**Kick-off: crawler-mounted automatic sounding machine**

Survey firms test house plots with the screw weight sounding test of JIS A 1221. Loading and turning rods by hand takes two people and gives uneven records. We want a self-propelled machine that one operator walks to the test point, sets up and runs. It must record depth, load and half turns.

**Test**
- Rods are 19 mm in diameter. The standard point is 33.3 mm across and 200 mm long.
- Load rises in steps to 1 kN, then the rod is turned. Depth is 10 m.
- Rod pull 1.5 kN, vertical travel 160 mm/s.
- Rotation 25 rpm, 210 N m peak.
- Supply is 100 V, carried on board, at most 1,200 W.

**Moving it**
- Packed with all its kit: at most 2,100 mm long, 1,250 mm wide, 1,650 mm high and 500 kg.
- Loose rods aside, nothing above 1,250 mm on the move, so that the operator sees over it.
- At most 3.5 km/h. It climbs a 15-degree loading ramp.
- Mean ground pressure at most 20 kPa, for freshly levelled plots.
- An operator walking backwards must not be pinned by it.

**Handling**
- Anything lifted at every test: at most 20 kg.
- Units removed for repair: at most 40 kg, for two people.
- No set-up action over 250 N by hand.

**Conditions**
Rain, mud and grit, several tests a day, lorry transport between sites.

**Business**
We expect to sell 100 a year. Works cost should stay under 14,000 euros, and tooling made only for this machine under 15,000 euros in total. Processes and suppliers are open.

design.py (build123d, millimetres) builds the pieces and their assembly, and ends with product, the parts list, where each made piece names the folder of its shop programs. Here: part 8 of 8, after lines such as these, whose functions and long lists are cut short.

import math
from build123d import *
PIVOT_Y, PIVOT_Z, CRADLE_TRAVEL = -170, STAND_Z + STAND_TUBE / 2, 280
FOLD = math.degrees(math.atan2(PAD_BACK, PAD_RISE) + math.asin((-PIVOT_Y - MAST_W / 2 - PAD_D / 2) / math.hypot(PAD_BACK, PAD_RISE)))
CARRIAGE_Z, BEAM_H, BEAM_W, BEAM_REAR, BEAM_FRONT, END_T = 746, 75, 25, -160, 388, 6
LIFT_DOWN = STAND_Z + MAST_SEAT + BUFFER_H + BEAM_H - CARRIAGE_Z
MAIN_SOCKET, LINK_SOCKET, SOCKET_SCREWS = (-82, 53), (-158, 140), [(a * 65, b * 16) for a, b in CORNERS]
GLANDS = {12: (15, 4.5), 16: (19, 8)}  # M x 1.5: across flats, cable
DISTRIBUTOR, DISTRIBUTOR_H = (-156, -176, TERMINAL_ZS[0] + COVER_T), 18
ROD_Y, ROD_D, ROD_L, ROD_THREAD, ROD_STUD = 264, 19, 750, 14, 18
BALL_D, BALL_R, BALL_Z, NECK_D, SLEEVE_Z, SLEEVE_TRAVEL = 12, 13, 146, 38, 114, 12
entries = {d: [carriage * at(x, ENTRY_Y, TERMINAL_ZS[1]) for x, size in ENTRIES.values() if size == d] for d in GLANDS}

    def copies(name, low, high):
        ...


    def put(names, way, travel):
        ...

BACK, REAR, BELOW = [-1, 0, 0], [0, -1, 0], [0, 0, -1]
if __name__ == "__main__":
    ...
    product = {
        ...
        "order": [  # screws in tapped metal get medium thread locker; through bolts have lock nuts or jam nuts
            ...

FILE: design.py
            put(["Cradle roller hub-2", "Cradle roller-2"], [1, 0, 0], 20),
            put(["Bolt M10x30-1"], [-1, 0, 0], 35),
            put(["Bolt M10x30-2"], [1, 0, 0], 35),
            put(copies("Cradle latch", 1, 2), [0, 0, 1], 100),
            put(["Latch screw-1"], [-1, 0, 0], 20),
            put(["Latch screw-2"], [1, 0, 0], 20),
            put(["Lock pin-1"], [1, 0, 0], 85),
            {"group": "transmission", "steps": [
                {"put": ["Hollow gear-1"]},
                put(["One way clutch-2"], [-1, 0, 0], 37),
                put(["One way clutch-1"], [-1, 0, 0], 21),
                put(["Gear bush-1"], [1, 0, 0], 9),
                put(["Gear bush-2"], [-1, 0, 0], 9),
                put(["Transmission shaft-1"], [1, 0, 0], 100),
                put(["Circlip 16-1"], [-1, 0, 0], 40),
                put(["Key 4x4x16-1"], [0, -0.71544, -0.69867], 15),
            ]},
            {"group": "idler gear", "steps": [
                {"put": ["Idler gear-1"]},
                put(["Outer ring 6001-1", "Inner ring 6001-1"], [-1, 0, 0], 13),
                put(["Outer ring 6001-2", "Inner ring 6001-2"], [1, 0, 0], 13),
                put(["Idler sleeve-1"], [1, 0, 0], 100),
            ]},
            {"group": "gear hood", "steps": [
                {"put": ["Gear hood-1"]},
                put(["Gear hood side-1"], [-1, 0, 0], 100),
                put(["Lift handle-1"], [-1, 0, 0], 49),
                put(copies("End washer 4.3x18x2", 1, 2), [1, 0, 0], 7),
                put(copies("Button screw M4x12", 1, 2), [1, 0, 0], 17),
                put(["Link socket-1"], [0, 1, 0], 13),
                put(copies("Button screw M3x6", 1, 4), [0, -1, 0], 11),
            ]},
            {"group": "belt hood", "steps": [
                {"put": ["Belt hood-1"]},
                put(["Belt hood side-1"], [1, 0, 0], 100),
                put(["Lift handle-2"], [1, 0, 0], 49),
                put(copies("End washer 4.3x18x2", 3, 4), [-1, 0, 0], 7),
                put(copies("Button screw M4x12", 3, 4), [-1, 0, 0], 17),
            ]},
            {"group": "mud shield", "steps": [
                {"put": ["Mud shield-1"]},
                put(["Shield end-1"], [0, -1, 0], 20),
                put(["Shield end-2"], [0, 1, 0], 20),
            ]},
            {"group": "lift cover", "steps": [
                {"put": ["Lift cover-1"]},
                put(copies("Clinch nut M4", 13, 16), [0, 1, 0], 8),
                put(["Terminal box-1", *copies("Seam tab", 1, 2)], [0, 1, 0], 50),
                put(copies("Terminal box end", 1, 2), [0, 1, 0], 50),
                put([*copies("Cable gland M12", 1, 3), *copies("Cable gland M16", 1, 2)], [0, 0, 1], 100),
                *[{"put": [f"Gland nut M{d}-{k}"], "path": [[0, 0, -22], [MAIN_SOCKET[0] - place.position.X, 0, 0], [0, -60, 0]]} for d in GLANDS for k, place in enumerate(entries[d], 1)],
                {"put": ["Distribution block-1"], "path": [[0, 0, 14], [MAIN_SOCKET[0] - DISTRIBUTOR[0], 0, 0], [0, -60, 0]]},
                put(["Lead clip-1", "Tie mount-3"], [0, 1, 0], 50),
                put(["Button screw M4x12-5"], [0, -1, 0], 17),
                put(["Nut M4-11"], [0, 1, 0], 50),
            ]},
            {"group": "tail plate", "steps": [
                {"put": ["Tail plate-1"]},
                put(["Speed encoder-1", "Speed encoder shaft-1"], [-1, 0, 0], 37),
                put(copies("Button screw M3x10", 1, 2), [-1, 0, 0], 15),
            ]},
            {"group": "outer plate", "steps": [
                {"put": ["Outer plate-1"]},
                put(["Outer ring 6001-3", "Inner ring 6001-3"], [1, 0, 0], 13),
            ]},
            {"group": "steady plate", "steps": [
                {"put": ["Steady plate-1"]},
                put(["Outer ring 6004-13", "Inner ring 6004-13"], [-1, 0, 0], 17),
            ]},
            {"group": "lift unit", "steps": [
                {"put": ["Lift base-1"]},
                put(["Hook strip-1", *copies("Side guide", 1, 2)], [0, 0, -1], 100),
                put(["End switch-1"], [0, 0, 1], 100),
                put(copies("Button screw M4x16", 1, 2), [0, 0, 1], 21),
                put(copies("Tie mount", 1, 2), [0, 0, 1], 100),
                put(["Motor plate-1"], [0, 0, 1], 100),
                put(copies("Dowel 4x16", 1, 2), [0, 0, -1], 25),
                put(copies("Countersunk screw M5x20", 1, 2), [0, 0, -1], 25),
                put(["Reducer-1", "Reducer input-1", "Reducer output-1"], [1, 0, 0], 300),
                put(["Lift motor-1", "Lift rotor-1"], [1, 0, 0], 300),
                put(copies("Cap screw M6x20", 1, 8), [-1, 0, 0], 25),
                put(["Motor pinion-1"], [-1, 0, 0], 21),
                put(["End washer 5.3x20x1.5-1"], [-1, 0, 0], 7),
                put(["Cap screw M5x12-1"], [-1, 0, 0], 17),
                put(["@idler gear"], [-1, 0, 0], 100),
                put(["End washer 6.4x16x1.6-1"], [-1, 0, 0], 7),
                put(["Cap screw M6x35-1"], [-1, 0, 0], 40),
                put(["@transmission"], [-1, 0, 0], 100),
                put(["@outer plate"], [-1, 0, 0], 100),
                put(copies("Dowel 4x16", 3, 4), [0, 0, -1], 25),
                put(copies("Countersunk screw M5x20", 3, 4), [0, 0, -1], 25),
                put(["Depth encoder-1", "Depth encoder hub-1"], [-1, 0, 0], 40),
                put(["Lift sprocket-1"], [1, 0, 0], 200),
                put(["Spacer 20x26x4-1"], [1, 0, 0], 150),
                put(["@steady plate"], [1, 0, 0], 150),
                put(copies("Dowel 4x16", 5, 6), [0, 0, -1], 25),
                put(copies("Countersunk screw M5x20", 5, 6), [0, 0, -1], 25),
                put(["Circlip 20-1"], [1, 0, 0], 150),
                put(["@tail plate"], [1, 0, 0], 100),
                put(copies("Button screw M3x10", 3, 4), [-1, 0, 0], 15),
                put(copies("Countersunk screw M5x20", 7, 8), [0, 0, -1], 25),
                put(copies("Encoder pulley", 1, 2), [1, 0, 0], 10),
                {"put": ["Encoder belt-1"], "in_place": "wound"},  # endless: it slides on together with its two pulleys
                put(["@lift cover"], [0, -1, 0], 100),
                put(copies("Button screw M4x10", 1, 4), [0, -1, 0], 15),
                put(["Main socket-1"], [0, -1, 0], 50),
                put(copies("Button screw M4x16", 3, 6), [0, -1, 0], 30),
                put(["@gear hood"], [-1, 0, 0], 150),
                put(copies("Hood spacer", 1, 2), [1, 0, 0], 50),
                put(["@belt hood"], [1, 0, 0], 100),
                put(copies("Button screw M4x10", 5, 8), [0, -1, 0], 15),
                put(copies("Button screw M4x8", 1, 2), [-1, 0, 0], 13),
                put(copies("Button screw M4x8", 3, 6), [1, 0, 0], 13),
            ]},
            put(["@lift unit"], [0, -1, 0], 200),
            put(copies("Cap screw M6x12", 3, 4), [0, -1, 0], 17),
            {"group": "load cell", "steps": [
                {"put": ["Load ring-1"]},
                put(copies("Strain gauge", 1, 2), [0, 0, 1], 100),
            ]},
            {"group": "drive shaft", "steps": [
                {"put": ["Drive shaft-1"]},
                put(["Chuck clutch-1"], [0, 0, 1], 100),
                put(["Key 6x6x25-1"], [-0.9023, -0.43111, 0], 15),
            ]},
            {"group": "chuck sprocket", "steps": [
                {"put": ["Chuck sprocket-1"]},
                put(["Vane wheel-1"], [0, 0, 1], 20),
            ]},

            {"group": "chuck unit", "steps": [
                {"put": ["Chuck plate-1"]},
                put(copies("Weight horn", 1, 2), [0, 0, 1], 100),
                put(copies("Chuck handle", 1, 2), [0, 0, 1], 100),
                put(["Chuck housing-1"], [0, 0, 1], 100),
                put(copies("Cap screw M6x25", 1, 4), [0, 0, -1], 30),
                put(["Shaft seal-1"], [0, 0, -1], 100),
                put(["Spindle-1"], [0, 0, 1], 250),
                put(["Roller outer ring-1", "Roller inner ring-1"], [0, 0, 1], 200),
                put(["Angular outer ring-1", "Angular inner ring-1"], [0, 0, 1], 200),
                put(["Angular outer ring-2", "Angular inner ring-2"], [0, 0, 1], 200),
                put(["Spacer 40.3x48x15-1"], [0, 0, 1], 200),
                put(["@load cell"], [0, 0, 1], 200),
                put(["Button screw M4x20-1"], [-1, 0, 0], 25),
                put(["Gauge grommet-1"], [1, 0, 0], 13),
                put(["Pressure plate-1"], [0, 0, 1], 200),
                put(["Roller outer ring-2", "Roller inner ring-2"], [0, 0, 1], 200),
                put(["Spindle lock nut-1"], [0, 0, 1], 150),
                {"put": ["Spindle O ring-1"], "in_place": "opened"},
                put(["Spring seat-1"], [0, 0, 1], 150),
                put(["Chuck cap-1"], [0, 0, 1], 150),
                put(copies("Cap screw M6x20", 9, 12), [0, 0, 1], 25),
                put(["Shaft seal-2"], [0, 0, 1], 150),
                put(["Turn counter-1"], [0, 0, 1], 100),
                put(["Pedestal-1"], [0, 0, 1], 100),
                put(["Outer ring 6005-1", "Inner ring 6005-1"], [0, 0, -1], 100),
                put(["Outer ring 6005-2", "Inner ring 6005-2"], [0, 0, 1], 100),
                put(["@drive shaft"], [0, 0, 1], 150),
                put(["Gearmotor-1", "Gearmotor shaft-1"], [0, 0, 1], 150),
                put(copies("End washer 8.4x17x2", 5, 8), [0, 0, -1], 100),
                put(copies("Bolt M8x100", 1, 4), [0, 0, -1], 105),
                put(["Spacer 25x31x7-1"], [0, 0, -1], 100),
                put(["Key 8x7x25-1"], [-0.9023, -0.43111, 0], 15),
                put(["Drive sprocket-1"], [0, 0, -1], 100),
                put(["Circlip 25-1"], [0, 0, -1], 6),
                put(["Key 12x8x28-1"], [-0.87796, -0.47873, 0], 15),
                put(["@chuck sprocket"], [0, 0, -1], 100),
                put(["Circlip 40-1"], [0, 0, -1], 7),
                {"put": ["Chuck chain-1"], "in_place": "wound"},  # closed with a connecting link
                put(["@mud shield"], [0, 0, -1], 100),
                put(copies("Button screw M4x10", 9, 12), [0, 0, -1], 15),
                put(["Tie mount-4"], [0, 0, 1], 100),
                put(["Junction box-1"], [0, 0, 1], 100),
                put(copies("Button screw M4x10", 13, 14), [0, 0, 1], 15),
            ]},
            {"put": ["@chuck unit"], "path": [[0, 0, 70], [0, 500, 0]]},
            put(["Clamp block-1", "Clamp block-3"], [-1, 0, 0], 100),
            put(["Clamp block-2", "Clamp block-4"], [1, 0, 0], 100),
            put(copies("Clamp knob", 1, 4), [0, 0, 1], 55),
            put(["Rod-1"], [0, 0, 1], 800),
            put(["Screw point-1"], [0, 0, -1], 100),
            put(["Sleeve spring-1"], [0, 0, 1], 150),
            put(["Chuck ball-1"], [-0.87796, -0.47873, 0], 15),
            put(["Chuck ball-2"], [0.85357, -0.52097, 0], 15),
            put(["Chuck ball-3"], [0.02439, 0.9997, 0], 15),
            {"group": "sleeve", "steps": [
                {"put": ["Chuck sleeve-1"]},
                put(["Sleeve bush-1"], [0, 0, 1], 13),
            ]},
            put(["@sleeve"], [0, 0, 1], 150),
            put(["Sleeve retainer-1"], [0, 0, 1], 100),
            put(["Circlip 35-1"], [0, 0, 1], 100),
            {"group": "square weight 1", "steps": [
                {"put": ["Square weight-1"]},
                put(["Weight handle-1"], [-1, 0, 0], 100),
                put(["Weight handle-2"], [1, 0, 0], 100),
            ]},
            {"group": "square weight 2", "steps": [
                {"put": ["Square weight-2"]},
                put(["Weight handle-3"], [-1, 0, 0], 100),
                put(["Weight handle-4"], [1, 0, 0], 100),
            ]},
            {"group": "octagon weight", "steps": [
                {"put": ["Octagon weight-1"]},
                put(["Weight handle-5"], [-1, 0, 0], 100),
                put(["Weight handle-6"], [1, 0, 0], 100),
            ]},
            {"put": ["@square weight 1"], "path": [[0, 0, 55], [0, 250, 0]]},
            {"put": ["@square weight 2"], "path": [[0, 0, 55], [0, 250, 0]]},
            {"put": ["@octagon weight"], "path": [[0, 0, 55], [0, 250, 0]]},
            {"group": "box panel", "steps": [
                {"put": ["Box panel-1"]},
                put(["Hinge rail-1"], [1, 0, 0], 100),
                put([*copies("Lid hinge", 1, 2), *copies("Lid leaf", 1, 2)], [1, 0, 0], 100),
                put(["Box lid-1"], [1, 0, 0], 100),
                put(copies("Lid buffer", 1, 2), [1, 0, 0], 100),
                put(["Earth tab-1"], [0, 0, -1], 16),
                put(["Stop button-1"], [0, 0, 1], 100),
                put(copies("Green button", 1, 4), [0, 0, 1], 100),
                put(copies("Amber button", 1, 2), [0, 0, 1], 100),
                put([*copies("Yellow button", 1, 2), "Mode switch-1"], [0, 0, 1], 100),
                put(["Power lamp-1"], [0, 0, 1], 100),
                put(["Display-1"], [0, 0, 1], 100),
                put(["Alarm lamp-1"], [0, 0, 1], 100),
                put(copies("Ring nut", 1, 12), [0, 0, -1], 50),
                put(["Keypad-1"], [0, 0, 1], 100),
            ]},
            {"group": "box door", "steps": [
                {"put": ["Box door-1"]},
                put(["Earth tab-4"], [1, 0, 0], 16),
            ]},
            {"group": "flap", "steps": [
                {"put": ["Breaker flap-1"]},
                put([*copies("Flap hinge", 1, 2), *copies("Flap leaf", 1, 2), "Flap knob-1"], [-1, 0, 0], 20),
                put(copies("Button screw M3x6", 29, 33), [1, 0, 0], 11),
                put(copies("Flap magnet", 1, 2), [1, 0, 0], 11),
            ]},
            {"group": "box back", "steps": [
                {"put": ["Box back-1"]},
                put(["Vent baffle-1"], [1, 0, 0], 30),
                put(copies("Clinch nut M6", 5, 8), [0, 0, 1], 8),
                put([*copies("Clinch nut M4", 1, 4), *copies("Earth stud", 1, 5)], [-1, 0, 0], 16),
            ]},
            {"group": "box end", "steps": [
                {"put": ["Box end-1"]},
                put([*copies("Clinch nut M4", 11, 12), *copies("Clinch nut M4", 17, 20)], [0, -1, 0], 8),
                put(["Earth tab-5"], [0, 1, 0], 16),
            ]},
            {"group": "control box", "steps": [
                {"put": ["Box body-1"]},
                put(["Earth tab-3"], [0, 1, 0], 16),
                put(copies("Clinch nut M4", 5, 8), [1, 0, 0], 8),
                put(copies("Clinch nut M4", 9, 10), [0, 1, 0], 8),
                put(["Printer well-1"], [0, 1, 0], 350),
                put(["Breaker bracket-1"], [1, 0, 0], 300),
                put(["@box back"], [1, 0, 0], 350),
                put(copies("Tie bar", 1, 2), [0, 1, 0], 350),
                put(["@box end"], [0, 1, 0], 100),
                put(["Box rim-1"], [0, 0, 1], 20),
                put(["Earth tab-2"], [1, 0, 0], 16),
                put(["Tie mount-5"], [0, 1, 0], 16),
                put(["Tie mount-6"], [1, 0, 0], 16),
                put(copies("Box foot", 1, 4), [0, 0, -1], 11),
                put(copies("Box handle", 1, 2), [0, -1, 0], 47),
                put(copies("Box handle", 3, 4), [0, 1, 0], 47),
                {"put": copies("Button screw M5x10", 1, 4), "path": [[0, 60, 0], [25, 0, 0], [0, 0, 450]]},
                {"put": copies("Button screw M5x10", 5, 8), "path": [[0, -40, 0], [25, 0, 0], [0, 0, 450]]},
                put(["Flap gasket-1"], [-1, 0, 0], 20),
                put(["@flap"], [-1, 0, 0], 40),
                {"put": copies("Button screw M3x6", 25, 28), "path": [[110, 0, 0], [0, 0, 200]]},
                put(["Lid latch-1", "Latch hook-1"], [0, -1, 0], 17),
                put(["Lid latch-2", "Latch hook-2"], [0, 1, 0], 17),
                {"put": ["Button screw M3x6-5", "Button screw M3x6-7"], "path": [[0, 30, 0], [0, 0, 120]]},
                {"put": ["Button screw M3x6-6", "Button screw M3x6-8"], "path": [[0, -30, 0], [0, 0, 120]]},
                put(["Main socket-2", "Socket cover-1"], [0, 1, 0], 33),
                put(copies("Button screw M4x16", 7, 10), [0, 1, 0], 30),
                put(["Mains inlet-1"], [1, 0, 0], 13),
                {"put": copies("Button screw M3x6", 9, 12), "path": [[-40, 0, 0], [0, 20, 0], [0, 0, 450]]},
                {"put": copies("Nut M4", 1, 5), "path": [[-40, 0, 0], [0, 0, 450]]},
                {"put": copies("Inverter", 1, 2), "path": [[-16, 0, 0], [0, -30, 70], [-350, 0, 0]]},
                {"put": ["Power supply-1"], "path": [[-15, 0, 0], [0, 0, 250]]},
                {"put": ["Contactor-1", "Noise filter-1"], "path": [[-15, 0, 0], [0, 0, 450]]},
                put(copies("Button screw M4x10", 15, 24), [1, 0, 0], 11),
                {"put": ["Breaker-1"], "path": [[0, -76, 0], [40, 0, 0], [0, 0, 150]]},
                put(copies("Button screw M4x10", 25, 26), [1, 0, 0], 11),
                put(copies("Board spacer", 1, 6), [-1, 0, 0], 17),
                put(copies("Button screw M3x6", 13, 18), [1, 0, 0], 8),
                put(["Processor board-1"], [-1, 0, 0], 30),
                put(copies("Button screw M3x6", 19, 24), [-1, 0, 0], 11),
                {"put": copies("Nut M4", 6, 10), "path": [[-140, 0, 0], [0, 10, 0], [0, 0, 450]]},
                put(["Printer-1"], [0, -1, 0], 100),
                put(["Vent hood-1"], [1, 0, 0], 40),
                put(copies("Button screw M4x10", 31, 34), [1, 0, 0], 15),
                put(["Panel gasket-1"], [0, 0, 1], 20),
                put(["Door gasket-1"], [-1, 0, 0], 20),
                put(copies("Spacer 4.3x9x2", 1, 4), [-1, 0, 0], 20),
                put(["@box panel"], [0, 0, 1], 100),
                put(copies("Panel screw", 1, 2), [0, -1, 0], 15),
                put(copies("Panel screw", 3, 4), [0, 1, 0], 15),
                put(["@box door"], [-1, 0, 0], 100),
                put(copies("Button screw M4x10", 27, 30), [-1, 0, 0], 15),
            ]},
            put(["Generator shell-1", "Generator exhaust cover-1", "Generator panel-1", "Generator cap-1", "Generator starter-1", "Generator switch-1"], [0, 0, 1], 600),
            put(["Mains plug-1"], [0, 1, 0], 70),
            put(copies("Cable clip", 1, 3), [0, 0, 1], 30),
            put(copies("Button screw M5x10", 9, 11), [0, 0, 1], 15),
            put(["@control box"], [0, 0, 1], 600),
            put(copies("Wing screw M6x8", 1, 4), [0, 0, -1], 15),
            put(["Main plug-1"], [0, -1, 0], 103),
            put(["Main plug-2"], [0, 1, 0], 103),
            put(copies("Rod", 2, 6), [0.08155, 0.66414, 0.74314], 600),
            put(copies("Rod", 7, 10), [0.08155, 0.66414, 0.74314], 600),
            put(["Rod-11", "Rod-15"], [0.08155, 0.66414, 0.74314], 600),
            put(copies("Rod", 12, 13), [0.08155, 0.66414, 0.74314], 40),
            put(["Rod-14"], [0.08155, 0.66414, 0.74314], 40),
            put(["Packing board-1"], [0, 0, 1], 20),
        ],
        "show": [
            {"move": {"lift": -70}, "seconds": 0.5},
            {"move": {"lift": -200, "chuck": -270}, "seconds": 1.8, "steady": True},
            {"move": {"lift": 180}, "seconds": 2.4},
            {"move": {"lift": 135, "lock pin": 85, "left leg pin": 35, "right leg pin": 35, "left leg": 10, "right leg": 10}, "seconds": 0.3},
            {"move": {"lift": 20, "cradle.slide": CRADLE_TRAVEL, "left socket": 90, "right socket": 90}, "seconds": 0.8},
            {"move": {"lift": LIFT_DOWN, "cradle.turn": FOLD, "left leg": 140, "right leg": 140}, "seconds": 1.8},
            {"move": {"left sprocket": -240}, "seconds": 1.2},
        ],
        "spec": {"grams": 365000, "volts": 100, "watts": 1200,
                 "loads": [{"on": "Spindle-1", "newtons": 1500, "way": BELOW, "at": [0, ROD_Y, CARRIAGE_Z + BALL_Z]}, {"joint": "chuck", "newton_metres": 210}]},
    }
